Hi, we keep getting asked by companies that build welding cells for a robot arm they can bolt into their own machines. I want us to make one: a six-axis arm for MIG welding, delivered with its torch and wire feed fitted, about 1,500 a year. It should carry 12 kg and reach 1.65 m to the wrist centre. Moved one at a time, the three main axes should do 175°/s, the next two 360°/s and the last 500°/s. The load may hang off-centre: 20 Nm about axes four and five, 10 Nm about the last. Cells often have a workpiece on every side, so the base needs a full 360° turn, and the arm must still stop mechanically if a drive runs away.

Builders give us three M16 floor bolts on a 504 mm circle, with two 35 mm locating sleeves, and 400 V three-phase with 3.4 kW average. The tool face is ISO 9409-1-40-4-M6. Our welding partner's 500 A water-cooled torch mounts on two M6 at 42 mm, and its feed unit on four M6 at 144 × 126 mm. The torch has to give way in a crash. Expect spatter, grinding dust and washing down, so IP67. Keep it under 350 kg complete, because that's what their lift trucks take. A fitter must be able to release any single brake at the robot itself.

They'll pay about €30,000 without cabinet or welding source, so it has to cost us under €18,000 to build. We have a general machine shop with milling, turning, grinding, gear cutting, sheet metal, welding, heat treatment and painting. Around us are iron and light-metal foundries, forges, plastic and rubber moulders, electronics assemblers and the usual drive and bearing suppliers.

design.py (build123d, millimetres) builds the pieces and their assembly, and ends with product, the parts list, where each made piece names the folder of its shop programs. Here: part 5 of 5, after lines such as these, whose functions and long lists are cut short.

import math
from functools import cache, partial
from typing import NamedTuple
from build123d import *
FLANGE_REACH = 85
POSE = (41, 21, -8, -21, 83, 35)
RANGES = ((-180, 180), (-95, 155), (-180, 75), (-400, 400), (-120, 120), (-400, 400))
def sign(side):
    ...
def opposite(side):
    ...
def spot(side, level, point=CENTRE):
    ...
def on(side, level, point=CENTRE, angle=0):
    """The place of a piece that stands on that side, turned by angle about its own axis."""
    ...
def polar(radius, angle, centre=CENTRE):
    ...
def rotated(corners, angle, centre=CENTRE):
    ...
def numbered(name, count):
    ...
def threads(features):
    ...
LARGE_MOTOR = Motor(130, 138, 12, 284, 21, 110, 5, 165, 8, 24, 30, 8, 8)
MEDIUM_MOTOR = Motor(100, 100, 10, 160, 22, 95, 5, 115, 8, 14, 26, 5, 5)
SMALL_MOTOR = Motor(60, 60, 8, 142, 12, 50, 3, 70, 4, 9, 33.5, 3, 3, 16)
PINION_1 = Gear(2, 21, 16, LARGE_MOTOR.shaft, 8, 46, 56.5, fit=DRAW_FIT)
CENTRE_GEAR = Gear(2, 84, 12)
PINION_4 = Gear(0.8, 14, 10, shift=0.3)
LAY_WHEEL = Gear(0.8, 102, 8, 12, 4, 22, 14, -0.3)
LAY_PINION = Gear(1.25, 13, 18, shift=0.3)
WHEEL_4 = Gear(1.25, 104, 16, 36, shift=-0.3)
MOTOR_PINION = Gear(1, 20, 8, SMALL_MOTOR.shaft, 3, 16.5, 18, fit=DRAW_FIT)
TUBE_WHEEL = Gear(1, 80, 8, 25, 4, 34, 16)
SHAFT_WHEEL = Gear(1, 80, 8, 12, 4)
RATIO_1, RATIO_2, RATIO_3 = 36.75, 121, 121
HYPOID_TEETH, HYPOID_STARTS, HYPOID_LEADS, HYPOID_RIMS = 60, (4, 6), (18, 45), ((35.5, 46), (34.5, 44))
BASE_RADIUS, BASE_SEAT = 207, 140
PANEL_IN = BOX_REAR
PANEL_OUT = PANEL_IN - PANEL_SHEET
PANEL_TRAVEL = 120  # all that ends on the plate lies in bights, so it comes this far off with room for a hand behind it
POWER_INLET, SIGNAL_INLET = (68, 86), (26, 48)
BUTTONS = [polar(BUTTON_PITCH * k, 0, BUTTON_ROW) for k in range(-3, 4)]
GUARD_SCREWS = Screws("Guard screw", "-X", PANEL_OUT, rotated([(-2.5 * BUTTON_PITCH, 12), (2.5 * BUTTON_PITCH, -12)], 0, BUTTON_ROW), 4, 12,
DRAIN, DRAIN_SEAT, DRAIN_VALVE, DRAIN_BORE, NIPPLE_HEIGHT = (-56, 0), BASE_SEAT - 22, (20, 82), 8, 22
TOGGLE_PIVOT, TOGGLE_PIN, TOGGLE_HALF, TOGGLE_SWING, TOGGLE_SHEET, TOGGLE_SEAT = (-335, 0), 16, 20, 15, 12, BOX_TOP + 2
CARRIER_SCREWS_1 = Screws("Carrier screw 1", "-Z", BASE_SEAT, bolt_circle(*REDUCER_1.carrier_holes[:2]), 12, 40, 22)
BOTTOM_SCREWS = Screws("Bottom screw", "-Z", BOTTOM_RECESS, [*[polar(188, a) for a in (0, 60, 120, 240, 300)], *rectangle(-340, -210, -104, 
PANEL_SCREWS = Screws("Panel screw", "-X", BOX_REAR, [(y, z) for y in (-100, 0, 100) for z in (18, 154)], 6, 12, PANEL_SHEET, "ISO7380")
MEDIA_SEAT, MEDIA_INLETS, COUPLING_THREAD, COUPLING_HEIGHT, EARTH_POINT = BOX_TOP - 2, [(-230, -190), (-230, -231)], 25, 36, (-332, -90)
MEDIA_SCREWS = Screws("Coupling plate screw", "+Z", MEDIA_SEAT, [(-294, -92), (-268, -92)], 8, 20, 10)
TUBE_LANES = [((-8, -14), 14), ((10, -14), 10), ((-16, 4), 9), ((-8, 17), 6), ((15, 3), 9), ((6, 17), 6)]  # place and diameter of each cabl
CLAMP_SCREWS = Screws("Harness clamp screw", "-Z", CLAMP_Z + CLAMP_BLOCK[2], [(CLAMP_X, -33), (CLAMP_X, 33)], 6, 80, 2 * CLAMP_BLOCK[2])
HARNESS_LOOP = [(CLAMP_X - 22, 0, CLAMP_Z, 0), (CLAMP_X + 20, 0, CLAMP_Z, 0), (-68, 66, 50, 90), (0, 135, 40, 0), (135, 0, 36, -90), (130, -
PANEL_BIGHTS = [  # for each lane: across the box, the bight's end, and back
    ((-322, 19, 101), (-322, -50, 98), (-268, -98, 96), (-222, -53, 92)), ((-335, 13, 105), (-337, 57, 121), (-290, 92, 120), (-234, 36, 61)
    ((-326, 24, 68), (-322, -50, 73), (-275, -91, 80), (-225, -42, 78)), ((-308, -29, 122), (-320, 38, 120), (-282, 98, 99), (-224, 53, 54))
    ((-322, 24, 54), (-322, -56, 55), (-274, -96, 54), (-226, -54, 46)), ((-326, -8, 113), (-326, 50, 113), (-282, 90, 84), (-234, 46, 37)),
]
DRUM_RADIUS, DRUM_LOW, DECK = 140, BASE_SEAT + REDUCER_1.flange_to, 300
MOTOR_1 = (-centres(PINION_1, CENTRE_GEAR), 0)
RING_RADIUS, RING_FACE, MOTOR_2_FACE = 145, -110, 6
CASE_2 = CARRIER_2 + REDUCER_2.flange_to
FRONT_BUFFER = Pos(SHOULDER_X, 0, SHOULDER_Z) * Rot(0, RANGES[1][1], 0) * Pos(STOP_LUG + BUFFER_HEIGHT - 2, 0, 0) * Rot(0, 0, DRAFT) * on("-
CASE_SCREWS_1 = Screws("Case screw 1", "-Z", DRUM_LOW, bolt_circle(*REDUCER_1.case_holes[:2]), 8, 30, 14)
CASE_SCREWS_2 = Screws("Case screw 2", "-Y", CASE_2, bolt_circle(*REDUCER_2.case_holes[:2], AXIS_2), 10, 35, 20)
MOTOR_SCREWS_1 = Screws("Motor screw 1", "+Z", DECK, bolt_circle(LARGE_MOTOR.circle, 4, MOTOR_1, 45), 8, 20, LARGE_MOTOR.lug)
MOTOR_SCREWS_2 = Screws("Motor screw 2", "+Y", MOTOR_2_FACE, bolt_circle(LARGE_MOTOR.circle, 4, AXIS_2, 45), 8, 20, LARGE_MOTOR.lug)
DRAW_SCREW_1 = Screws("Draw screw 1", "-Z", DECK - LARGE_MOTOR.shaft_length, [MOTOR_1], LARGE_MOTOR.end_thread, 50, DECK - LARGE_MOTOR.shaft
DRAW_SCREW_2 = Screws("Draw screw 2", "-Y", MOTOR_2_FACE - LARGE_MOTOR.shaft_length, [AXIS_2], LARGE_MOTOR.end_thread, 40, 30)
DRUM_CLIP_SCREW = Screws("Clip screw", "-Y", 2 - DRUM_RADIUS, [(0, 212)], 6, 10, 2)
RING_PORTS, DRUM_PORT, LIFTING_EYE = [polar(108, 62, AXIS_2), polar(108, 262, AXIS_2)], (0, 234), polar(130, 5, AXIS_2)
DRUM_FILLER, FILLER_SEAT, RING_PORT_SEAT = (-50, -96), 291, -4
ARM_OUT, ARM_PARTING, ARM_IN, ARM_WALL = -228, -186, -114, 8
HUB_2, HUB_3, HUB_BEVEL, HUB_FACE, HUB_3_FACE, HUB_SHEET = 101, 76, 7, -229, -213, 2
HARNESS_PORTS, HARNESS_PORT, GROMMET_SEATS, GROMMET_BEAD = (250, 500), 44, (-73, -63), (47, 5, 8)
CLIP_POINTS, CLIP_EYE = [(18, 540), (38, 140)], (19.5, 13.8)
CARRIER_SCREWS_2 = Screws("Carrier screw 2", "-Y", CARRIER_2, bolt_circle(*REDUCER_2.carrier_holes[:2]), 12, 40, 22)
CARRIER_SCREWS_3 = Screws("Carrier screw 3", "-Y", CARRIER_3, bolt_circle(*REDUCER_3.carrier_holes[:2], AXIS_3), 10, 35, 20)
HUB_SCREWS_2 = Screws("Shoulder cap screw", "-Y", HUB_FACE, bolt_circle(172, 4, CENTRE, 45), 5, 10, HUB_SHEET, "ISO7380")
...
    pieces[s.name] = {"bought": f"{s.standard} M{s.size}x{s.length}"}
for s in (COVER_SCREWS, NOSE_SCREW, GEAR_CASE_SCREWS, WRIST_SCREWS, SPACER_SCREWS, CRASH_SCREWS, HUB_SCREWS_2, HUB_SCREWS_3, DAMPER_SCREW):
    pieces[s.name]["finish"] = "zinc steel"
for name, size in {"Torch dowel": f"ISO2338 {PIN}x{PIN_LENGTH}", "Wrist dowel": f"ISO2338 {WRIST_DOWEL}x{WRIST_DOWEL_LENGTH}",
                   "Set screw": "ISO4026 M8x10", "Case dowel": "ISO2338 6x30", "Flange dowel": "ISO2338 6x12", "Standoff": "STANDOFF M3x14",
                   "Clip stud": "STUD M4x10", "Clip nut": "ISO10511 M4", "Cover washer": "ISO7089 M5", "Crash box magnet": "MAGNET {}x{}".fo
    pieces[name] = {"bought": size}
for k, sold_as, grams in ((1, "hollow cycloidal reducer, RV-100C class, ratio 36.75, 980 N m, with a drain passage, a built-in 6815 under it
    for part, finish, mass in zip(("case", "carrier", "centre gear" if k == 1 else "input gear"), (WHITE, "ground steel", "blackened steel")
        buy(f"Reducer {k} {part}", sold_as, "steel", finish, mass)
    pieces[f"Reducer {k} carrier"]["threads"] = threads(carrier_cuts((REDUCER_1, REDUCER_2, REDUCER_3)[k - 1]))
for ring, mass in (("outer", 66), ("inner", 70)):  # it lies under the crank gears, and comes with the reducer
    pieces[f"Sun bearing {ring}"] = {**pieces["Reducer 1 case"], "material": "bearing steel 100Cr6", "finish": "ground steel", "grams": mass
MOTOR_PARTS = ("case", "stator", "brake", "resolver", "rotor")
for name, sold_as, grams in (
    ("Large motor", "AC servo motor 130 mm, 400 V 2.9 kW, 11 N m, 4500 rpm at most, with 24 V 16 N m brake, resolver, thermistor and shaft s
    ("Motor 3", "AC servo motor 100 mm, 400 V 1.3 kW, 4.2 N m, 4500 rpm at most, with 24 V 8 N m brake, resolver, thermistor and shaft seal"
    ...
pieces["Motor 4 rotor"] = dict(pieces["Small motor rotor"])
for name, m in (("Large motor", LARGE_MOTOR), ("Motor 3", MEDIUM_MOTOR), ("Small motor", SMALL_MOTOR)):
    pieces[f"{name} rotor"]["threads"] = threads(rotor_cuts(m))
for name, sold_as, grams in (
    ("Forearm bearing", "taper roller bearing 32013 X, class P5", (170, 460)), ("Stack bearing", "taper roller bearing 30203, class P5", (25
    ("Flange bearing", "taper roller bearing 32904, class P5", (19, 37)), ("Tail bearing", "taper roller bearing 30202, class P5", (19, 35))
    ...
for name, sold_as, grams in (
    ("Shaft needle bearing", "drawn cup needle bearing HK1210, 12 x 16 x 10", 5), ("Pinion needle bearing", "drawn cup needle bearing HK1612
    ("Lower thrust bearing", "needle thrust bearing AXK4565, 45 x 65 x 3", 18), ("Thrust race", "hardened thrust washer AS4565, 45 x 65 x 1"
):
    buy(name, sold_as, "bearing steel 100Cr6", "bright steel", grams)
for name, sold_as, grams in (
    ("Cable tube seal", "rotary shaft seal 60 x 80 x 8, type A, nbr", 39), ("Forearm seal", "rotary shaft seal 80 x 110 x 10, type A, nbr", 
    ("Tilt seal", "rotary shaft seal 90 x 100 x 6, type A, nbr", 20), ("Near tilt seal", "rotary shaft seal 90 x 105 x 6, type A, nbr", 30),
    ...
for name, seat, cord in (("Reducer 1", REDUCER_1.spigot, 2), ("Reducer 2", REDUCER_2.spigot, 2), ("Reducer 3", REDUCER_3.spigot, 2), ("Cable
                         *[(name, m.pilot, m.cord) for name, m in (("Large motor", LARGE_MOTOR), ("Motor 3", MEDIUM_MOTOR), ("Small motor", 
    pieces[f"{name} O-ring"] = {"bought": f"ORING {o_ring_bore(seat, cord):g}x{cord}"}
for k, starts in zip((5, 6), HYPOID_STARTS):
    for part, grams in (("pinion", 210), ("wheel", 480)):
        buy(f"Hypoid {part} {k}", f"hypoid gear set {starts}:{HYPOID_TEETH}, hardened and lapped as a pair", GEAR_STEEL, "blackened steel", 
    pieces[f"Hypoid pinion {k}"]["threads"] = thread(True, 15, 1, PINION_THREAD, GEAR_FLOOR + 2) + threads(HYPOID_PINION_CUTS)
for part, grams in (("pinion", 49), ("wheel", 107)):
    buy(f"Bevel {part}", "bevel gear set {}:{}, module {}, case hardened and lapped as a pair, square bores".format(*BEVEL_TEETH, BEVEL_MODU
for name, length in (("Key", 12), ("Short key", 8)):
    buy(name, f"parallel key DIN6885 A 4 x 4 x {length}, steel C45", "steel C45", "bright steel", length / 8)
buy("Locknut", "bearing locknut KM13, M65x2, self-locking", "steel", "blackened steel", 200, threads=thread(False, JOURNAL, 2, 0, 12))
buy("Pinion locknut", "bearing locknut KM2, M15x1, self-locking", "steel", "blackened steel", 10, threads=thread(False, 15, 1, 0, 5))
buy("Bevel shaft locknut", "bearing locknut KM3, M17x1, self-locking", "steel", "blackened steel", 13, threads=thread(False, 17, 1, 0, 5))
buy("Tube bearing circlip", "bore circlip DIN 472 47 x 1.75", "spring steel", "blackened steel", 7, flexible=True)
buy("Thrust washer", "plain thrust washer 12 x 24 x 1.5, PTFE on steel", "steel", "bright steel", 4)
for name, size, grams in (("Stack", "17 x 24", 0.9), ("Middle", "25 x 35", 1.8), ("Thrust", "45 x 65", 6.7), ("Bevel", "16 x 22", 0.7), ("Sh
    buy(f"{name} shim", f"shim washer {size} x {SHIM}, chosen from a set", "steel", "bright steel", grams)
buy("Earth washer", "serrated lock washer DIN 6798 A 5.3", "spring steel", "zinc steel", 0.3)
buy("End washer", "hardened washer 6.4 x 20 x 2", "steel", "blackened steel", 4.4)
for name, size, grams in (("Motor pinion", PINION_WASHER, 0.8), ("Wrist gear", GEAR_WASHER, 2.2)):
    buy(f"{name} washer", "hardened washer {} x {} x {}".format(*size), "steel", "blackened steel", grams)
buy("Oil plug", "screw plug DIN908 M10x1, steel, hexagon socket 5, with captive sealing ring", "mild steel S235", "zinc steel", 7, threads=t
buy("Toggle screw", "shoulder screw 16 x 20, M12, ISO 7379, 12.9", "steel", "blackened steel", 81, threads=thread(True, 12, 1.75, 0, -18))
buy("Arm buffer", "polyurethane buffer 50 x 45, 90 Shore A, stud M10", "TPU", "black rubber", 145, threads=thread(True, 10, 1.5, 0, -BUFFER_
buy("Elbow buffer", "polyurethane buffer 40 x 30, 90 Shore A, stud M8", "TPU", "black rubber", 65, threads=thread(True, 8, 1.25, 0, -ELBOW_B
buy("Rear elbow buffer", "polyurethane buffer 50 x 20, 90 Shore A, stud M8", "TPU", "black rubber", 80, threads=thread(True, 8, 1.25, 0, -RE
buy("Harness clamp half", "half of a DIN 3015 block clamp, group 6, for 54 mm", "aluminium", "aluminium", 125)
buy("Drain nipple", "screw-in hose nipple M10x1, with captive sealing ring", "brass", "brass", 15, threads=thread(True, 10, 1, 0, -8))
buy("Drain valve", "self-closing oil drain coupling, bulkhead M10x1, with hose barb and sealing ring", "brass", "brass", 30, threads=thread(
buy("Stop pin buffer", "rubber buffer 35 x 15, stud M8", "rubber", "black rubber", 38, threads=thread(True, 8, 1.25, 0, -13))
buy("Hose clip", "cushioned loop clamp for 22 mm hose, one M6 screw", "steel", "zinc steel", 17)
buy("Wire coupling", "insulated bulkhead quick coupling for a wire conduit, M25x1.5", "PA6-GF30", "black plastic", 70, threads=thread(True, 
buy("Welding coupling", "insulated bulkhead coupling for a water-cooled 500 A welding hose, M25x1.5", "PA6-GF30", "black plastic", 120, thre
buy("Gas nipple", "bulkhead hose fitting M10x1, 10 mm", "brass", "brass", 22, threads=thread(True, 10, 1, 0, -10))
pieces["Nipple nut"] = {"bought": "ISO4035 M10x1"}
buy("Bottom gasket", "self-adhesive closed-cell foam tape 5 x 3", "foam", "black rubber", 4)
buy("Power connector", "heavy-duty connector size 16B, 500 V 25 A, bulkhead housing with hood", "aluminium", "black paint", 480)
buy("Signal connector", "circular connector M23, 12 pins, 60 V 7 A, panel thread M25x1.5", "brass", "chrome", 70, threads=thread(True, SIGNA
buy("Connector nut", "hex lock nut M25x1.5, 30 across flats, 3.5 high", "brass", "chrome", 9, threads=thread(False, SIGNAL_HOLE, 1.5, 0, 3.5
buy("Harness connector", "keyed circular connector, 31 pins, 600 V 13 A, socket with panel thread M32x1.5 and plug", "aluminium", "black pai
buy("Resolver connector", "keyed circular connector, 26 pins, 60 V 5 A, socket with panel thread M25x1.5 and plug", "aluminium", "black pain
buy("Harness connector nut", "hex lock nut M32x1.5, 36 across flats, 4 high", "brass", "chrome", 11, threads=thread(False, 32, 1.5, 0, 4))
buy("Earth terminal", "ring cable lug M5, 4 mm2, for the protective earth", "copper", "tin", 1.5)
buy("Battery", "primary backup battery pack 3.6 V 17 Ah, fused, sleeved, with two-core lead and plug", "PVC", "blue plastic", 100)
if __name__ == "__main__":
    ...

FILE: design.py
    buy("Battery clip", "spring clip for 34 mm, two holes", "spring steel", "zinc steel", 16, flexible=True)
    buy("Crash box", "magnetic collision sensor, base with three index cones and 24 V switch", "aluminium", "#2a2627 paint", 420)
    buy("Crash box head", "magnetic collision sensor head with three cone seats, insulated", "steel", "stainless steel", 620, threads=threads(CRASH_HEAD_CUTS))
    TORCH_UNIT = "push-pull MIG robot torch 500 A, water-cooled, 42 V drive"
    buy("Torch body", TORCH_UNIT, "PA6-GF30", "#2a2627 plastic", 1500, threads=threads(TORCH_CUTS))
    for name, material, finish, grams in (
        ("Torch collar", "brass", "brass", 50), ("Torch window", "PC", "#a9a2a4 plastic", 40), ("Torch motor cap", "aluminium", BLUE_GREY, 110), ("Torch plug", "brass", "chrome", 50),
        ("Torch neck", "stainless steel 304", "stainless steel", 420), ("Nozzle insulator", "PPS-GF40", "black plastic", 6), ("Gas nozzle", "copper", "copper", 80),
    ):
        buy(name, TORCH_UNIT, material, finish, grams)
    FEEDER_UNIT = "four-roll MIG feed unit for robots, 42 V drive"
    buy("Wire feeder", FEEDER_UNIT, "aluminium", "#241f20 paint", 5800, threads=threads(FEEDER_CUTS))
    buy("Feeder lid", FEEDER_UNIT, "PC", "#c4bcbf plastic", 80)
    buy("Feeder window", FEEDER_UNIT, "PC", "#cfc3b8 plastic", 10)
    buy("Hose conduit", "corrugated conduit NW 29", "TPU", "black plastic", 250)
    buy("Hose protector", "clip-on protector ring for conduit NW 29", "PA6", "#2a2627 plastic", 14)

    # ------------------------------------------------------------ bodies
    def one(*names):
        return [name if name.rpartition("-")[2].isdigit() else f"{name}-1" for name in names]

    def motor(name, k):
        return [f"{name} {part}-{k}" for part in MOTOR_PARTS[:4]]

    def bearing(name, k=1):
        return [f"{name} bearing outer-{k}", f"{name} bearing inner-{k}"]

    def drawn_on(name, gear, k):
        return [f"{name}-{gear}", f"{name} washer-{k}", f"{name} screw-{k}"]

    torch = one("Torch body", "Torch collar-1", "Torch collar-2", "Torch window", "Torch motor cap", "Torch plug", "Torch neck", "Nozzle insulator", "Gas nozzle")
    feeder = one("Wire feeder", "Feeder lid", "Feeder window")
    bodies = {
        "base": one("Base"),
        "toggle": one("Stop toggle"),
        "frame": one("Frame", "Reducer 1 case", "Reducer 1 O-ring", "Cable tube seal", "Cable guide", "Centre bearing outer", "Hose clip-3", "Clip screw-3", "Stop pin", "Stop pin buffer", "Set screw", *motor("Large motor", 1), *motor("Large motor", 2), *numbered("Large motor O-ring", 2), *numbered("Oil plug", 4), "Oil plug-11", "Arm buffer-1", "Reducer 2 case", "Reducer 2 O-ring"),
        "lower arm": one("Lower arm", "Reducer 2 carrier", "Reducer 3 carrier", "Shoulder cap", "Elbow cap", "Hose bracket", "Damper", "Arm buffer-2", "Elbow buffer", "Rear elbow buffer", *numbered("Grommet", 2), *numbered("Hose clip", 2)),
        "elbow": one("Elbow housing", "Reducer 3 case", "Reducer 3 O-ring", *numbered("Oil plug", 8)[4:], *numbered("Cover washer", 8), *numbered("Small motor O-ring", 3), *motor("Motor 3", 1), "Motor 3 O-ring", "Motor cover gasket", "Motor cover", "Rear gasket", "Rear cover", "Motor plate",
                     "Harness connector", "Resolver connector", "Harness connector nut", "Connector nut-4", "Eccentric", "Layshaft bearing outer",
                     *numbered("Case dowel", 2), *motor("Small motor", 1), *motor("Small motor", 2), *motor("Small motor", 3), "Gear case", *numbered("Gear bearing outer", 2), *numbered("Forearm bearing outer", 2), "Forearm seal",
                     "Feeder bracket", *numbered("Bracket screw", 5), "Gas nipple", "Nipple nut-2", *feeder, "Hose conduit", *numbered("Hose protector", len(PROTECTORS))),
        "forearm": one("Forearm", *numbered("Forearm bearing inner", 2), "Locknut", "Axis 4 wheel", "Tube bearing outer", "Tube bearing circlip", "Drive tube seal", "Wrist housing", "Oil plug-9", "Oil plug-10", *numbered("Pinion bearing outer", 2), *numbered("Pinion needle bearing", 2),
                       "Bearing retainer", "Stack bearing outer-1", "Stack bearing inner-2", "Stack shim", "Thrust race", "Thrust shim", "Tilt seal", "Near tilt seal", "Wrist sealing cap", *numbered("Wrist dowel", 2), "Wrist cover", "Wrist cover O-ring"),
        "tilt": one("Tilt housing", "Hypoid wheel 5", "Stack bearing outer-2", "Middle bearing outer", "Flange seal", "Flange bearing outer", "Tail bearing outer", "Cap ring", "Sealing cap"),
        "flange": one("Tool flange", "Bevel wheel", "Flange bearing inner", "Tail bearing inner", "Shaft shim-3", "Flange shim", "End washer", "Flange dowel", *numbered("Torch dowel", 6),
                      "Tool adapter", "Tool spacer", "Crash box", "Crash box magnet", "Crash box head", "Torch holder", *torch),
        "centre gear": one("Reducer 1 centre gear", "Centre bearing inner", "Sun bearing inner"),
        "rotor 1": one("Large motor rotor-1", "Motor 1 pinion"),
        "rotor 2": one("Large motor rotor-2", "Reducer 2 input gear"),
        "rotor 3": one("Motor 3 rotor", "Reducer 3 input gear"),
        "rotor 4": one("Motor 4 rotor"),
        "rotor 5": one("Small motor rotor-1", *drawn_on("Motor pinion", 1, 1)),
        "rotor 6": one("Small motor rotor-2", *drawn_on("Motor pinion", 2, 2)),
        "layshaft": one("Layshaft", "Lay wheel", "Key-1", "Gear bearing inner-1", "Layshaft bearing inner"),
        "drive tube": one("Drive tube", "Tube wheel", "Tube gear", "Key-2", "Key-3", "Tube bearing inner", "Drive shaft seal", *numbered("Shaft needle bearing", 2)),
        "drive shaft": one("Drive shaft", "Shaft wheel", "Wrist gear-1", "Key-4", "Short key", "Thrust washer", "Gear bearing inner-2"),
        "pinion 5": one("Hypoid pinion 5", *drawn_on("Wrist gear", 2, 1), "Pinion bearing inner-1", "Pinion locknut-1", "Shaft shim-1"),
        "pinion 6": one("Hypoid pinion 6", *drawn_on("Wrist gear", 3, 2), "Pinion bearing inner-2", "Pinion locknut-2", "Shaft shim-2"),
        "bevel shaft": one("Bevel shaft", "Hypoid wheel 6", "Bevel pinion", "Bevel shim", "Middle shim", "Bevel shaft locknut", "Stack bearing inner-1", "Middle bearing inner", "Lower thrust bearing"),
    }
    for body, sets in screws_on.items():
        bodies[body] += [copy for s in sets for copy in s.copies]

    # Keys (P9), dowels (m6) and clinch fasteners are drawn size on size
    # A pressed outer ring has its catalogue size, and its seat is cut under that. An inner ring has the smallest bore that ISO 492 allows.
    pressed = {
        "Connector plate": [*numbered("Standoff", 8), "Earth stud"], "Bottom plate": numbered("Clip stud", 2),
        "Frame": ["Cable tube seal"], "Reducer 1 centre gear": ["Centre bearing inner", "Sun bearing inner"], "Reducer 1 carrier": ["Sun bearing outer"],
        "Large motor rotor-1": ["Motor 1 pinion"], "Large motor rotor-2": ["Reducer 2 input gear"], "Motor 3 rotor": ["Reducer 3 input gear"],
        "Small motor rotor-1": ["Motor pinion-1"], "Small motor rotor-2": ["Motor pinion-2"],
        "Motor plate": numbered("Case dowel", 2),
        "Gear case": [*numbered("Forearm bearing outer", 2), "Forearm seal"],
        "Layshaft": ["Key-1", "Lay wheel", "Gear bearing inner-1", "Layshaft bearing inner"],
        "Forearm": [*numbered("Forearm bearing inner", 2), "Tube bearing outer", "Drive tube seal"],
        "Drive tube": ["Key-2", "Key-3", "Tube wheel", "Tube gear", "Tube bearing inner", "Drive shaft seal", *numbered("Shaft needle bearing", 2)],
        "Drive shaft": ["Key-4", "Short key", "Shaft wheel", "Wrist gear-1", "Gear bearing inner-2"],
        "Hypoid pinion 5": ["Wrist gear-2", "Pinion bearing inner-1"], "Hypoid pinion 6": ["Wrist gear-3", "Pinion bearing inner-2"],
        "Wrist housing": [*numbered("Pinion bearing outer", 2), *numbered("Pinion needle bearing", 2), "Stack bearing outer-1", "Tilt seal", "Near tilt seal", "Wrist sealing cap", *numbered("Wrist dowel", 2)],
        "Wrist cover": ["Stack bearing inner-2"],
        "Bevel shaft": ["Hypoid wheel 6", "Bevel pinion", "Stack bearing inner-1", "Middle bearing inner"],
        "Tilt housing": ["Middle bearing outer", "Flange seal", "Flange bearing outer", "Tail bearing outer", "Cap ring"], "Hypoid wheel 5": ["Stack bearing outer-2"], "Cap ring": ["Sealing cap"],
        "Tool flange": ["Bevel wheel", "Flange bearing inner", "Tail bearing inner", "Flange dowel"],
        "Tool adapter": ["Torch dowel-1"], "Tool spacer": ["Torch dowel-2"], "Torch holder": numbered("Torch dowel", 6)[2:],
    }
    joins = [[*one(piece, seat), "press"] for seat, held in pressed.items() for piece in held]
    joins += [[cap, "Connector plate-1", "snap"] for cap in numbered("Button cap", len(BUTTONS))]
    joins += [[*one(*pair), "snap"] for pair in (("Cable guide", "Frame"), ("Grommet-1", "Lower arm"), ("Grommet-2", "Lower arm"), ("Battery", "Battery clip"))]
    joins += [["Bottom gasket-1", "Base-1", "glue"], ["Crash box magnet-1", "Crash box-1", "glue"], ["Crash box head-1", "Crash box magnet-1", "magnet"]]
    # Anaerobic flange sealant: it only seals, and the screws hold
    joins += [[*one(*pair), "glue"] for pair in (("Motor plate", "Elbow housing"), ("Gear case", "Motor plate"), ("Wrist housing", "Forearm"),
                                                  ("Reducer 1 carrier", "Base"), ("Shoulder cap", "Lower arm"), ("Elbow cap", "Lower arm"))]
    joins += [["Hose conduit-1", "Wire feeder-1", "press"]]  # a collar in the feeder's outlet clamps it
    joins += [[ring, "Hose conduit-1", "clamp"] for ring in numbered("Hose protector", len(PROTECTORS))]
    joins += [["Harness clamp insert-1", half, "clamp"] for half in numbered("Harness clamp half", 2)]

    # ------------------------------------------------------------ motion
    X, Y, Z = (1, 0, 0), (0, 1, 0), (0, 0, 1)

    def hinge(name, fixed, moving, frame, at, axis, **more):
        return {"name": name, "type": "hinge", "on": fixed, "moves": moving, "at": point_in(frame, at), "axis": way_in(frame, axis), **more}

    links = ("base", "frame", "lower arm", "elbow", "forearm", "tilt", "flange")
    axes = ((FRAME, (0, 0, DRUM_LOW), Z), (ARM, (0, CASE_2, 0), Y), (ELBOW, (0, CASE_3, 0), Y), (FOREARM, (FRONT_BEARING, 0, 0), X), (WRIST, (0, 0, 0), Y), (TILT, (0, 0, 0), X))
    # The ranges are the bare arm's; with the hose pack on, the controller keeps the wrist within less
    joints = [hinge(f"axis {k + 1}", links[k], links[k + 1], *axes[k], range=[end - POSE[k] for end in RANGES[k]]) for k in range(6)]
    joints += [hinge(name, fixed, name, frame, at, axis) for name, fixed, frame, at, axis in (
        ("centre gear", "frame", FRAME, (0, 0, DRUM_LOW + 25), Z), ("rotor 1", "frame", FRAME, (*MOTOR_1, DECK), Z), ("rotor 2", "frame", ARM, (0, MOTOR_2_FACE, 0), Y), ("rotor 3", "elbow", ELBOW, (0, MOTOR_3_FACE, 0), Y),
        *[(f"rotor {k}", "elbow", ELBOW, (PLATE_REAR, *m), X) for k, m in zip((4, 5, 6), WRIST_MOTORS)], ("layshaft", "elbow", ELBOW, (LAY_WHEEL_X, *LAYSHAFT), X),
        ("drive tube", "forearm", FOREARM, (FOREARM_FACE - 7, 0, 0), X), ("drive shaft", "forearm", FOREARM, (FOREARM_FACE, 0, 0), X),
        ("pinion 5", "forearm", WRIST, (GEAR_FLOOR, *PINION_5), X), ("pinion 6", "forearm", WRIST, (GEAR_FLOOR, *PINION_6), X), ("bevel shaft", "tilt", WRIST, (0, MIDDLE_CUP - 8, 0), Y),
    )]
    joints.append(hinge("toggle", "base", "toggle", BASE, (*TOGGLE_PIVOT, TOGGLE_SEAT), Z, range=[-TOGGLE_SWING, TOGGLE_SWING]))

    def geared(follower, driver, ratio, a, b, **more):
        return {"follows": follower, "drive": driver, "ratio": ratio, "between": one(a, b), **more}

    couples = [
        geared("centre gear", "axis 1", -RATIO_1, "Reducer 1 centre gear", "Reducer 1 carrier", unit=True),
        geared("rotor 1", "centre gear", -CENTRE_GEAR.teeth / PINION_1.teeth, "Motor 1 pinion", "Reducer 1 centre gear"),
        geared("rotor 2", "axis 2", RATIO_2, "Reducer 2 input gear", "Reducer 2 carrier", unit=True),
        geared("rotor 3", "axis 3", -RATIO_3, "Reducer 3 input gear", "Reducer 3 carrier", unit=True),
        geared("layshaft", "axis 4", -WHEEL_4.teeth / LAY_PINION.teeth, "Layshaft", "Axis 4 wheel"),
        geared("rotor 4", "layshaft", -LAY_WHEEL.teeth / PINION_4.teeth, "Motor 4 rotor", "Lay wheel"),
        geared("pinion 5", "axis 5", hypoid_ratios[0], "Hypoid pinion 5", "Hypoid wheel 5"),
        geared("drive tube", "pinion 5", -1, "Tube gear", "Wrist gear-2"),
        geared("rotor 5", "drive tube", -TUBE_WHEEL.teeth / MOTOR_PINION.teeth, "Motor pinion-1", "Tube wheel"),  # it also follows axis 4 at this ratio
        geared("bevel shaft", "axis 6", bevel_ratio, "Bevel pinion", "Bevel wheel"),
        geared("pinion 6", "bevel shaft", hypoid_ratios[1], "Hypoid pinion 6", "Hypoid wheel 6"),  # it also follows axis 5 at this ratio
        geared("drive shaft", "pinion 6", -1, "Wrist gear-1", "Wrist gear-3"),
        geared("rotor 6", "drive shaft", -SHAFT_WHEEL.teeth / MOTOR_PINION.teeth, "Motor pinion-2", "Shaft wheel"),  # it also follows axis 4 at this ratio
    ]
    drives = [{"joint": f"axis {k + 1}", "by": one(stator, rotor), "rated": rated, "peak": peak, "speed": speed, "brake": True, **more} for k, (stator, rotor, rated, peak, speed, more) in enumerate((
        ("Large motor stator-1", "Large motor rotor-1", 980, 2450, 175, {}),
        ("Large motor stator-2", "Large motor rotor-2", 1170, 3000, 175, {}),
        ("Motor 3 stator", "Motor 3 rotor", 410, 1020, 175, {}),
        ("Small motor stator-1", "Motor 4 rotor", 70, 140, 360, {}),
        ("Small motor stator-2", "Small motor rotor-1", 50, 100, 360, {"with": "axis 4"}),
        ("Small motor stator-3", "Small motor rotor-2", 17, 34, 500, {"with": "axis 5"}),  # and with axis 4
    ))]

    # ------------------------------------------------------------ order of assembly
    def put(frame, side, travel, *names):
        return {"put": [name if name[0] == "@" else one(name)[0] for name in names], "from": way_in(frame, spot(side, sign(side))), "travel": travel}

    def drive_in(frame, screws, travel=40):
        return put(frame, screws.side, screws.length + travel, *screws.copies)

    def lay_key(copy, travel):
        return {"put": [copy], "path": [way_in(along, X) * 5, way_in(ELBOW, X) * travel]}

    def group(name, first, *steps):
        return {"group": name, "steps": [{"put": one(*first)}, *steps]}

    def reducer(k, frame, side, *built_in):
        return group(f"reducer {k}", [f"Reducer {k} case", f"Reducer {k} carrier", *built_in], put(frame, side, 120, f"Reducer {k} O-ring"))

    order = [
        {"put": ["Base-1"]},
        put(BASE, "+Z", 60, "Cable tube"), put(BASE, "+Z", 170, "Cable tube O-ring"),
        put(BASE, "+Z", 30, "Stop toggle"), put(BASE, "+Z", 50, "Toggle screw"),
        reducer(1, FRAME, "+Z", *bearing("Sun")),
        group("centre gear", ["Reducer 1 centre gear"], put(FRAME, "+Z", 20, *bearing("Centre"))),
        group("turning frame", ["Frame"], put(FRAME, "-Z", 130, "Cable tube seal"), put(FRAME, "-Z", 130, "@centre gear"), put(FRAME, "-Z", 130, "@reducer 1"), drive_in(FRAME, CASE_SCREWS_1),
              put(FRAME, "-Z", 140, "Stop pin"), put(FRAME, "-Z", 30, "Stop pin buffer"), put(FRAME, "+X", 80, "Set screw"), put(FRAME, "-Y", 20, "Hose clip-3"), put(FRAME, "-Y", 50, "Clip screw-3")),
        put(BASE, "+Z", 200, "@turning frame"), drive_in(BASE, CARRIER_SCREWS_1, 130), put(FRAME, "+Z", 20, "Cable guide"),
        *[put(BASE, "-Z", 130, name) for name in ("Drain nipple", "Harness clamp half-1", "Harness clamp insert", "Harness clamp half-2")], drive_in(BASE, CLAMP_SCREWS),
        group("motor 1", [*motor("Large motor", 1), "Large motor rotor-1"], put(FRAME, "-Z", 50, "Large motor O-ring-1"), put(FRAME, "-Z", 40, "Motor 1 pinion"), drive_in(FRAME, DRAW_SCREW_1)),
        put(FRAME, "+Z", 340, "@motor 1"), drive_in(FRAME, MOTOR_SCREWS_1, 290),
        reducer(2, FRAME, "+Y"), put(FRAME, "-Y", 140, "@reducer 2"), drive_in(FRAME, CASE_SCREWS_2),
        group("motor 2", [*motor("Large motor", 2), "Large motor rotor-2"], put(FRAME, "-Y", 50, "Large motor O-ring-2"), put(FRAME, "-Y", 40, "Reducer 2 input gear"), drive_in(FRAME, DRAW_SCREW_2)),
        put(FRAME, "+Y", 100, "@motor 2"), drive_in(FRAME, MOTOR_SCREWS_2, 290), put(FRAME, "+Y", 300, *numbered("Oil plug", 3)), put(FRAME, "+Z", 40, "Oil plug-4"),
        put(FRAME, "-Y", 40, "Oil plug-11"), put(FRAME * FRONT_BUFFER, "+Z", 25, "Arm buffer-1"),
        put(ARM, "-Y", 100, "Lower arm"), drive_in(ARM, CARRIER_SCREWS_2, 110),

        put(ARM, "+X", 40, "Damper-1", "Elbow buffer"), put(ARM, "+X", 40, "Damper screw-1"),
        put(ARM, "-X", 40, "Rear elbow buffer", "Arm buffer-2", *numbered("Grommet", 2)),
        reducer(3, ELBOW, "+Y"),
        group("motor 3", [*motor("Motor 3", 1), "Motor 3 rotor"], put(ELBOW, "-Y", 50, "Motor 3 O-ring"), put(ELBOW, "-Y", 40, "Reducer 3 input gear"), drive_in(ELBOW, DRAW_SCREW_3)),
        group("elbow", ["Elbow housing"], put(ELBOW, "-Y", 130, "@reducer 3"), drive_in(ELBOW, CASE_SCREWS_3), put(ELBOW, "+Y", 150, "@motor 3"), drive_in(ELBOW, MOTOR_SCREWS_3, 160), put(ELBOW, "+X", 40, "Oil plug-5", "Oil plug-6")),
        put(ELBOW, "+Y", 100, "@elbow"), drive_in(ARM, CARRIER_SCREWS_3, 130),
        put(ARM, "-Y", 20, "Shoulder cap", "Elbow cap", "Hose bracket", *numbered("Hose clip", 2)),
        *[drive_in(ARM, s) for s in (HUB_SCREWS_2, HUB_SCREWS_3, HOSE_BRACKET_SCREWS, CLIP_SCREWS)],
        group("motor 4", [*motor("Small motor", 1), "Motor 4 rotor"], put(ELBOW, "+X", 60, "Small motor O-ring-1")),
        group("motor 5", [*motor("Small motor", 2), "Small motor rotor-1"], put(ELBOW, "+X", 60, "Small motor O-ring-2"), *[put(ELBOW, "+X", 30, name) for name in drawn_on("Motor pinion", 1, 1)]),
        group("motor 6", [*motor("Small motor", 3), "Small motor rotor-2"], put(ELBOW, "+X", 60, "Small motor O-ring-3"), *[put(ELBOW, "+X", 30, name) for name in drawn_on("Motor pinion", 2, 2)]),
        group("motor plate", ["Motor plate"], put(ELBOW, "+X", 40, *numbered("Case dowel", 2))),
        group("layshaft", ["Layshaft"], put(layshaft, "+X", 15, "Key-1"), put(ELBOW, "-X", 50, "Lay wheel"), put(ELBOW, "-X", 20, *bearing("Gear", 1)), put(ELBOW, "+X", 20, *bearing("Layshaft"))),
        group("last stage", ["Axis 4 wheel"], put(ELBOW * Rot(MESH_ANGLE, 0, 0), "+Y", 40, "@layshaft")),
        group("drive tube", ["Drive tube"], put(ELBOW, "-X", 20, "Shaft needle bearing-1"), put(ELBOW, "+X", 20, "Shaft needle bearing-2"), put(ELBOW, "+X", 20, "Drive shaft seal"), put(ELBOW, "+X", 40, *bearing("Tube"))),
        group("drive shaft", ["Drive shaft"], put(along, "+X", 15, "Key-4"), put(ELBOW, "+X", 30, "Wrist gear-1")),
        # The gear case is shut and set on the bench. The motor plate slides over two outer rings and the eccentric is locked; then each motor goes in alone, and is turned until its teeth meet.
        group("upper arm", ["Gear case"], put(ELBOW, "+X", 60, *bearing("Forearm", 1)), put(ELBOW, "+X", 30, "Forearm seal"), put(ELBOW, "+X", 170, "Forearm"),
              put(ELBOW, "-X", 100, *bearing("Forearm", 2)), put(ELBOW, "-X", 80, "Locknut"), put(ELBOW, "-X", 80, "Eccentric"), put(ELBOW, "-X", 80, "@last stage"), drive_in(FOREARM, WHEEL_4_SCREWS, 50),
              put(ELBOW, "+X", 30, "Drive tube seal"), put(ELBOW, "+X", 490, "@drive tube"), put(ELBOW, "+X", 30, "Tube bearing circlip"),
              lay_key("Key-3", 30), put(ELBOW, "+X", 20, "Tube gear"), lay_key("Key-2", -50), put(ELBOW, "-X", 50, "Tube wheel"), put(ELBOW, "+X", 520, "@drive shaft"), put(ELBOW, "-X", 30, "Thrust washer"),
              lay_key("Short key-1", -30), put(ELBOW, "-X", 30, "Shaft wheel"), put(ELBOW, "-X", 20, *bearing("Gear", 2)), put(ELBOW, "+X", 30, "Oil plug-7", "Oil plug-8"),
              put(ELBOW, "-X", 30, "@motor plate"), drive_in(ELBOW, PLATE_SCREWS), drive_in(ELBOW, LEVER_SCREW, 80), *[put(ELBOW, "-X", 60, f"@motor {k}") for k in (4, 5, 6)], drive_in(ELBOW, WRIST_MOTOR_SCREWS, 150)),
        put(ELBOW, "+X", 170, "@upper arm"), drive_in(ELBOW, GEAR_CASE_SCREWS),
        *[group(f"pinion {k}", [f"Hypoid pinion {k}"], put(WRIST, "-X", 50, f"Shaft shim-{k - 4}"), put(WRIST, "-X", 50, *bearing("Pinion", k - 4)), put(WRIST, "-X", 40, f"Pinion locknut-{k - 4}")) for k in (5, 6)],
        group("bevel shaft", ["Bevel shaft"], put(WRIST, "-Y", 60, *bearing("Middle")), put(WRIST, "-Y", 40, "Middle shim"), put(WRIST, "-Y", 50, "Hypoid wheel 6"), put(WRIST, "+Y", 20, "Bevel shim"), put(WRIST, "+Y", 20, "Bevel pinion")),
        group("tilt housing", ["Tilt housing"], {"put": ["Bevel wheel-1"], "path": [way_in(TILT, X) * 16.5, way_in(TILT, Y) * 80]}, put(WRIST, "-Y", 50, "@bevel shaft"),
              put(TILT, "+X", 30, *bearing("Flange")), put(TILT, "+X", 20, "Flange seal"), put(TILT, "-X", 30, "Shaft shim-3"), put(TILT, "-X", 30, *bearing("Tail")), put(TILT, "-X", 20, "Cap ring")),
        group("flange shaft", ["Tool flange"], put(TOOL, "+X", 20, "Flange dowel"), put(TOOL, "-X", 80, "Flange shim")),
        group("wheel 5", ["Hypoid wheel 5"], put(WRIST, "+Y", 20, *bearing("Stack", 2))),
        group("wrist cover", ["Wrist cover"], put(WRIST, "-Y", 30, "Wrist cover O-ring", "Stack shim")),
        group("wrist", ["Wrist housing"], put(WRIST, "-X", 150, *numbered("Pinion needle bearing", 2)), put(WRIST, "-X", 20, *numbered("Wrist dowel", 2)), drive_in(WRIST, NOSE_SCREW),
              *[put(WRIST, "+Y", 140, name) for name in ("Thrust shim", "Thrust race", "Lower thrust bearing", "Tilt seal", "@tilt housing", "Near tilt seal")],
              put(WRIST, "-Y", 40, *bearing("Stack", 1)), put(WRIST, "-Y", 30, "Bevel shaft locknut"), put(WRIST, "-Y", 20, "Wrist sealing cap"),
              put(TILT, "+X", 120, "@flange shaft"), *[put(TILT, "-X", 60, name) for name in ("End washer", "End screw", "Sealing cap")],
              put(WRIST, "+Y", 40, "@wheel 5"), drive_in(TILT, WHEEL_5_SCREWS), put(WRIST, "+Y", 50, "@wrist cover"), drive_in(WRIST, COVER_SCREWS),
              *[{**put(WRIST, "-X", 170, f"@pinion {k}"), "lead": lead, "at": point_in(WRIST, (0, *p))} for k, p, lead in ((5, PINION_5, -HYPOID_LEADS[0]), (6, PINION_6, HYPOID_LEADS[1]))],
              put(WRIST, "-X", 40, "Bearing retainer"), drive_in(WRIST, RETAINER_SCREWS), put(WRIST, "-X", 40, "Wrist gear-2", "Wrist gear-3"), put(WRIST, "-X", 20, *numbered("Wrist gear washer", 2)), drive_in(WRIST, WRIST_GEAR_SCREWS),
              put(WRIST, "+Y", 30, "Oil plug-9"), put(WRIST, "+Z", 30, "Oil plug-10")),
        put(WRIST, "+X", 60, "@wrist"),
        *[{"put": [copy], "path": [way_in(WRIST, X) * -60, way_in(WRIST, (0, *p)) * 120]} for copy, p in zip(WRIST_SCREWS.copies, WRIST_SCREWS.points)],
        put(ELBOW, "+Y", 80, "Motor cover gasket"), put(ELBOW, "+Y", 80, *numbered("Cover washer", 4)), put(ELBOW, "+Y", 80, "Motor cover"), drive_in(ELBOW, MOTOR_COVER_SCREWS, 70),
        group("rear cover", ["Rear cover"], put(ELBOW, "-X", 30, "Harness connector", "Resolver connector"), put(ELBOW, "+X", 70, "Harness connector nut", "Connector nut-4")),
        put(ELBOW, "-X", 50, "Rear gasket"), put(ELBOW, "-X", 50, *numbered("Cover washer", 8)[4:]), put(ELBOW, "-X", 50, "@rear cover"), drive_in(ELBOW, REAR_COVER_SCREWS, 70),
        group("bottom", ["Bottom plate"], put(BASE, "-Z", 20, *numbered("Clip stud", 2)), put(BASE, "+Z", 20, "Battery clip"), put(BASE, "+Z", 40, *numbered("Clip nut", 2))),
        put(BASE, "-Z", 20, "Bottom gasket"), put(BASE, "-Z", 60, "@bottom"), drive_in(BASE, BOTTOM_SCREWS),
        {"put": ["Battery-1"], "path": [way_in(BASE, Z) * 40, way_in(BASE, X) * -150]},  # through the panel's window, as when it is changed
        group("connector panel", ["Connector plate"], put(BASE, "-X", 20, *numbered("Standoff", 8), "Earth stud"), put(BASE, "-X", 20, *numbered("Button cap", len(BUTTONS))), put(BASE, "-X", 30, "Power connector", "Signal connector", "Drain valve"), drive_in(BASE, INLET_SCREWS),
              put(BASE, "-X", 20, "Button guard"), drive_in(BASE, GUARD_SCREWS), put(BASE, "+X", 30, "Connector nut", "Nipple nut", "Earth terminal"), put(BASE, "+X", 30, "Earth washer"), put(BASE, "+X", 30, "Earth nut"), put(BASE, "+X", 30, "Brake release board", "Measurement board"), drive_in(BASE, BOARD_SCREWS)),
        put(BASE, "-X", 20, "Panel gasket"), put(BASE, "-X", PANEL_TRAVEL, "@connector panel"), drive_in(BASE, PANEL_SCREWS),
        group("couplings", ["Coupling plate"], put(BASE, "+Z", 60, "Wire coupling", "Welding coupling"), put(BASE, "-Z", 50, "Connector nut-2", "Connector nut-3")), put(BASE, "+Z", 30, "@couplings"), drive_in(BASE, MEDIA_SCREWS),
        group("feeder", ["Feeder bracket"], put(ELBOW, "+Z", 20, *feeder), drive_in(ELBOW, FEEDER_SCREWS, 150), put(ELBOW, "+Y", 20, "Gas nipple"), put(ELBOW, "-Y", 20, "Nipple nut-2")),
        put(ELBOW, "+Z", 150, "@feeder"), put(ELBOW, "+Y", 30, *numbered("Bracket screw", 3)), put(ELBOW, "-Y", 30, "Bracket screw-4", "Bracket screw-5"),
        group("adapter", ["Tool adapter"], put(TOOL, "+X", 20, "Torch dowel-1")), group("spacer", ["Tool spacer"], put(TOOL, "+X", 20, "Torch dowel-2")),
        group("holder", ["Torch holder"], put(TOOL, "-X", 20, "Torch dowel-3", "Torch dowel-4"), put(TOOL, "+Y", 20, "Torch dowel-5", "Torch dowel-6")),
        put(TOOL, "+X", 30, "@adapter"), drive_in(flange, FLANGE_SCREWS), put(TOOL, "+X", 30, "@spacer"), drive_in(flange, SPACER_SCREWS),
        put(TOOL, "+X", 30, "Crash box"), drive_in(flange, CRASH_SCREWS), put(TOOL, "+X", 30, "Crash box magnet"), put(TOOL, "+X", 30, "Crash box head"), put(TOOL, "+X", 30, "@holder"), drive_in(TOOL, STEM_SCREWS, 70),
        put(TOOL, "+Y", 60, *torch), drive_in(TOOL, TORCH_SCREWS),
        put(ELBOW * feeder_outlet(), "+Z", 40, "Hose conduit"),
        {"put": numbered("Hose protector", len(PROTECTORS)), "along": "Hose conduit-1"},
    ]


    # ------------------------------------------------------------ cables
    def via(body, frame, *points):
        """Points (x, y, z) of a cable on one body; a side after them says which way it runs there."""
        return [(body, point_in(frame, p[:3]), way_in(frame, spot(p[3], sign(p[3]))) if len(p) > 3 else None) for p in points]

    def cable(d, finish, *runs):
        stops, through = [stop for run in runs for stop in run], []
        for k, (body, point, way) in enumerate(stops):
            if way is None:
                way = ((point - stops[k - 1][1]).normalized() + (stops[k + 1][1] - point).normalized()).normalized()
            through.append([body, point, way])
        return {"d": d, "finish": finish, "through": through}

    def from_inlet(rise):
        return via("base", BASE, (PANEL_OUT + 14, POWER_INLET[0], POWER_INLET[1] + rise, "+X"))

    def board_plug(name, side="+X"):
        return via("base", BASE, (BOARD_SCREWS.seat, *rotated([MEASUREMENT_PLUGS[name]], 0, MEASUREMENT_BOARD_AT)[0], side))

    def up_the_tube(lane):
        """Through its bight to the clamp, round the loop, and up through axis 1."""
        left, above = lane_in_base(lane)
        out = "+Y" if PANEL_BIGHTS[lane][2][1] > 0 else "-Y"
        bight = via("base", BASE, *[(*point, side) for point, side in zip(PANEL_BIGHTS[lane], (out, out, "+X", opposite(out)))])
        loop = [stop for x, y, z, heading in HARNESS_LOOP for stop in via("base", BASE * Pos(x, y, z) * Rot(0, 0, heading), (0, left, above, "+X"))]
        return [*bight, *loop, *via("base", FRAME, (*TUBE_LANES[lane][0], BASE_SEAT - 26, "+Z")), *via("frame", FRAME, (*TUBE_LANES[lane][0], DECK + 10, "+Z"))]

    def through_the_arm(lane, socket):
        y, (lower, upper), (low, high) = ARM_PARTING + lane, GROMMET_SEATS, HARNESS_PORTS
        return [*via("frame", FRAME, (-14 + lane, -112, 355), (-95 + lane, -250 + lane, 470), (-70 + lane, -305 + lane, 690)),
                *via("lower arm", ARM, (lower - 10, y, low, "+X"), (lower + 15, y, low, "+X"), (10, y, low + 68, "+Z"), (10, y, high - 58, "+Z"), (upper + 15, y, high, "-X"), (upper - 10, y, high, "-X"), (-265 + lane, -222 + lane, 615)),
                *via("elbow", ELBOW, (-330 - lane, -80, 125), (REAR_COVER_BACK - PLUG_LENGTH, *TRUNK_SOCKETS[socket][0], "+X"))]

    def into_motor(body, place, m, k):
        side, level, point, _, height = motor_sockets(m)[k]
        return via(body, place, (*spot(side, level + sign(side) * height, point), opposite(side)))

    def service_loop(k, angle):
        """A lead leaves its socket in the rear cover and makes one turn, so that it is plugged into its motor with the cover a hand's length off."""
        start, heading, radius = polar(8, angle, TRUNK_SOCKETS[k][0]), angle + 90, 24
        centre, rear = polar(radius, heading + 90, polar(radius, heading, start)), REAR_COVER_BACK + SOCKET_DEPTH
        turn = [stop for n in range(5) for stop in via("elbow", ELBOW * on("+X", rear + radius + 2 * n, centre, angle + 90 * n), (radius, 0, 0, "+Y"))]
        return [*via("elbow", ELBOW, (rear, *start, "+X")), *turn]

    def from_coupling(k):
        return via("base", BASE, (*MEDIA_INLETS[k], MEDIA_SCREWS.seat + COUPLING_HEIGHT, "+Z"))

    def into_feeder(k):
        return via("elbow", ELBOW, (FEEDER_REAR - 20, *FEEDER_INLETS[k], "+X"))

    BLACK, BLUE = "black rubber", "#6f8296 plastic"
    (power_lane, power_d), (signal_lane, signal_d) = HARNESS_LANES
    upper_clip, lower_clip = [(x + CLIP_EYE[0], HUB_FACE - CLIP_EYE[1], z, "+Z") for x, z in CLIP_POINTS]
    drum_clip = (0, DRUM_CLIP_SCREW.level - CLIP_EYE[1], DRUM_CLIP_SCREW.points[0][1] + CLIP_EYE[0], "+X")
    # The controller stands in its own cabinet; its two floor cables plug into the base, and the welding source's two lines into the couplings from below.
    # Rails: 400 V three-phase from six servo drives, 25 A peak for motors 1 and 2, 12 A for motor 3, 5 A for motors 4 to 6;
    #   24 V 5 A for the brakes and 24 V 0.3 A for the measurement board, from the cabinet's supply; 3.6 V from the battery, for the turn counts;
    #   42 V 8 A for feeder and torch drive and 500 A of welding current, from the welding source.
    # Motors 1 and 2: a cable each from the power connector, 4 x 1.5 mm2 (7 A rated) with pairs for brake and thermistor.
    # Motors 3 to 6: the power trunk (4 x 1.5, 12 x 0.75 mm2, brake and thermistor cores) to its plug on the rear cover, then a lead each.
    # Brakes: the cabinet's brake contactor feeds them through the diodes of the brake release board; its buttons release them one by one.
    # Resolvers: a cable each from motors 1 and 2, and the signal trunk from motors 3 to 6, to the measurement board; RS-485 from there to the signal connector.
    # Earth: a lead to the connector plate's stud, the plate bare on the base, a core to each motor's case, and an M8 point on the base for the cell's bonding.
    # Crash box switch and torch drive: the control cable, through the feeder.
    # Stop: two channels through emergency stops, gate, enabling switch and crash box drop two motor contactors in series and the brake contactor.
    cables = [
        cable(power_d, BLACK, from_inlet(18), up_the_tube(0), through_the_arm(power_lane, 0)),
        cable(signal_d, BLACK, board_plug("resolvers 3 to 6"), up_the_tube(1), through_the_arm(signal_lane, 1)),
        cable(9, BLACK, from_inlet(0), up_the_tube(2), via("frame", FRAME, (-16, 50, 400), (-34, 128, 505)), into_motor("frame", large_motors[0], LARGE_MOTOR, 1)),
        cable(6, BLUE, board_plug("resolver 1"), up_the_tube(3), via("frame", FRAME, (-8, 64, 390), (-60, 150, 505)), into_motor("frame", large_motors[0], LARGE_MOTOR, 0)),
        cable(9, BLACK, from_inlet(-16), up_the_tube(4), via("frame", FRAME, (18, 50, 370), (15, 150, 405), (18, 226, 452)), into_motor("frame", large_motors[1], LARGE_MOTOR, 0)),
        cable(6, BLUE, board_plug("resolver 2"), up_the_tube(5), via("frame", FRAME, (6, 56, 345), (20, 120, 328), (32, 185, 330), (25, 235, 390)), into_motor("frame", large_motors[1], LARGE_MOTOR, 1)),
        cable(6, BLACK, from_inlet(34), via("base", BASE, (-350, 48, 120, "-Y"), (-347, -34, 126, "-Y"), (BOARD_SCREWS.seat, BRAKE_BOARD_AT[0] + BRAKE_PLUG[0], BRAKE_BOARD_AT[1] - BRAKE_PLUG[1], "-X"))),
        cable(3, "green plastic", from_inlet(-30), via("base", BASE, (-356, 57, 52), (-366, 43, 54), (PANEL_IN + 2.6, EARTH_STUD[0], EARTH_STUD[1] - 20, "+Z"))),
        cable(5, BLACK, via("base", BASE, (PANEL_OUT + 10, *SIGNAL_INLET, "+X"), (-348, 6, 43)), board_plug("serial link", "-X")),
        cable(3, "red plastic", via("base", BASE, (BATTERY[0] - BATTERY_LENGTH / 2, *BATTERY_AXIS, "-X"), (-328, -36, 18, "+Y"), (-328, 4, 12, "+Y"), (-336, 16, 20), (-344, 4, 28, "-Y"), (-346, -54, 36, "-Y")), board_plug("battery", "-X")),
        *[cable(d, finish, service_loop(k, angle), into_motor("elbow", place, SMALL_MOTOR, k)) for place, angle in zip(small_motors, (-110, 90, -50)) for k, (d, finish) in enumerate(((5, BLACK), (4, BLUE)))],
        *[cable(d, finish, service_loop(k, 170), via("elbow", ELBOW, (-38, y, 120, "+X"), (x, y, 90, "-Z"), (x, y + 36, 58.5, "+Y")), into_motor("elbow", motor_3, MEDIUM_MOTOR, k)) for k, (d, finish, x, y) in enumerate(((7, BLACK, 9, 29), (4, BLUE, -9, 38)))],
        # the drain hose of axis 1
        cable(DRAIN_BORE + 1, BLACK, via("base", BASE, (*DRAIN, DRAIN_SEAT - NIPPLE_HEIGHT, "-Z"), (-84, -44, 62), (-150, -62, 44, "-X"), (-206, -8, 22, "+Y"), (-208, 36, 22, "+Y"), (-246, 76, 26, "-X"), (-284, 50, 56), (-326, 20, 82, "-X"), (PANEL_OUT + 26, *DRAIN_VALVE, "-X"))),
        # welding current, gas, water and control to the feeder, along the outside of the lower arm
        cable(22, BLACK, from_coupling(1), via("base", FRAME, (-405, -70, 305), (-495, -160, 235)), via("frame", FRAME, (-390, -235, 185), (-170, -185, 215), drum_clip, (100, -172, 258)),
              via("lower arm", ARM, (62, -248, -70), lower_clip, (38, -247, 240, "+Z"), (38, -247, 360, "+Z"), upper_clip, (10, -314, 685)),
              via("elbow", ELBOW, (-45, -368, 95), (-215, -308, 127), (-245, -185, 200), (-150, -60, 268)), into_feeder(0)),
        # the wire conduit, behind the lower arm
        cable(22, BLACK, from_coupling(0), via("frame", FRAME, (-285, -50, 335), (-200, -140, 470), (-120, -185, 612)), via("lower arm", FRAME, (-20, -209, 882), (70, -229, 1124)), via("elbow", ELBOW, (-290, -150, 215), (-180, 0, 290)), into_feeder(1)),
        # the hose pack: current, wire, gas and water
        cable(HOSE_D, BLACK, *[via("elbow", ELBOW * hose_station(at).location, (0, 0, 0, "+Z")) for at in range(0, CONDUIT_LENGTH + 1, 62)], via("flange", TOOL, (TORCH_TOP, *TORCH, "+X"))),
        cable(CONDUIT_D + 2, BLACK, via("elbow", ELBOW * hose_station(CONDUIT_LENGTH).location, (0, 0, 0, "+Z")), via("flange", TOOL, (TORCH_TOP, *TORCH, "+X"))),  # its cuff
        cable(CONTROL_CABLE, "#7d949b plastic", via("elbow", ELBOW, (FEEDER_FRONT + 66, *FEEDER_PLUG, "+X"), (335, -34, 352), (372, 0, 316), (318, 22, 330)), *[via("elbow", place, (PROTECTOR_EYE, 0, 0, "+Z")) for place in protectors], via("flange", TOOL, (138, *TORCH_SOCKET, "+X"))),
        cable(4, "#c9c9c4 plastic", via("flange", flange * Rot(0, 0, 20), (0, 60, SPACER_FACE + 8, "+Y")), via("flange", TOOL, (158, 0, 76), (176, 28, 82), (199, 36, 82, "+X"))),
        # the lead of the torch's jog buttons, and the two of the feeder's outlet
        cable(4, "#c9c9c4 plastic", via("flange", TOOL, (150, 62, 89.3, "-Z"), (172, 66, 75), (199, 68, 76, "+X"))),
        *[cable(2.5, BLACK, via("elbow", ELBOW, (FEEDER_FRONT, y, 313, "+X"), (FEEDER_FRONT + 16, y - 12, 286), (FEEDER_FRONT, y / 3 - 30, 254, "-X"))) for y in (2, 14)],
    ]
    # From the filler to the drain of each gear room. Axis 1 is filled to the plug in the drum's right side; the lower one on the left gives oil samples.
    # The wrist is filled at its front plug, turned uppermost, until oil shows at the rear one; each drains its own room when it is turned down.
    oil_ways = [{"of": "oil", "bar": 0.2, "in": point_in(frame, filler), "out": point_in(frame, drain), "bore": 4} for frame, filler, drain in (
        (FRAME, spot("+Z", FILLER_SEAT - 9, DRUM_FILLER), spot("+Z", DRAIN_SEAT + 14, rotated([DRAIN], -POSE[0])[0])), (FRAME, *[spot("+Y", RING_PORT_SEAT - 9, p) for p in RING_PORTS]),
        (ELBOW, *[spot("+X", ELBOW_PORT_SEAT - 9, p) for p in ELBOW_PORTS[::-1]]), (ELBOW, *[spot("+X", CASE_FRONT - 11, p) for p in CASE_PORTS[::-1]]),
        (WRIST, spot("+Z", WRIST_FILLER_SEAT - 9, WRIST_FILLER), spot("+Y", WRIST_PORT_SEAT - 9, WRIST_PORT)),
    )]

    product = {
        "name": "Six-axis arc welding robot, 12 kg, 1.65 m",
        "yearly": 1500,
        "pieces": pieces,
        "bodies": bodies,
        "joins": joins,
        "joints": joints,
        "couples": couples,
        "stops": [{"joint": "toggle", "at": hand * TOGGLE_SWING, "between": ["Stop toggle-1", "Base-1"]} for hand in (1, -1)],
        "followers": [{"joint": "toggle", "between": ["Stop toggle-1", "Stop pin-1"], "pushed": True}],
        "drives": drives,
        "tools": [{"on": "Tool flange-1", "at": point_in(TOOL, (FLANGE_REACH, 0, 0)), "payload_kg": 12}],
        "cables": cables,
        "order": order,
        "show": [
            {"move": {"axis 1": -14, "axis 2": 7, "axis 3": -5, "axis 4": 10, "axis 5": -8, "axis 6": -18}, "seconds": 1},
            {"move": {"axis 1": 14, "axis 2": 7, "axis 3": -5, "axis 4": 18, "axis 5": -12, "axis 6": 14}, "seconds": 2, "steady": True},
            {"move": {"axis 1": 110, "axis 2": -22, "axis 3": 8, "axis 4": 21, "axis 5": -20, "axis 6": 0}, "seconds": 1.4},
            {"move": {"axis 1": -75, "axis 2": 18, "axis 3": -28, "axis 4": -8, "axis 5": 6, "axis 6": -20}, "seconds": 1.8},
            {"move": {f"axis {k}": 0 for k in range(1, 7)}, "seconds": 1.2},
        ],
        "stands": False,
        "mounted": ["Base-1"],
        "spec": {"grams": 288000, "volts": 400, "watts": 3400, "ip": 67, "flows": oil_ways},
    }
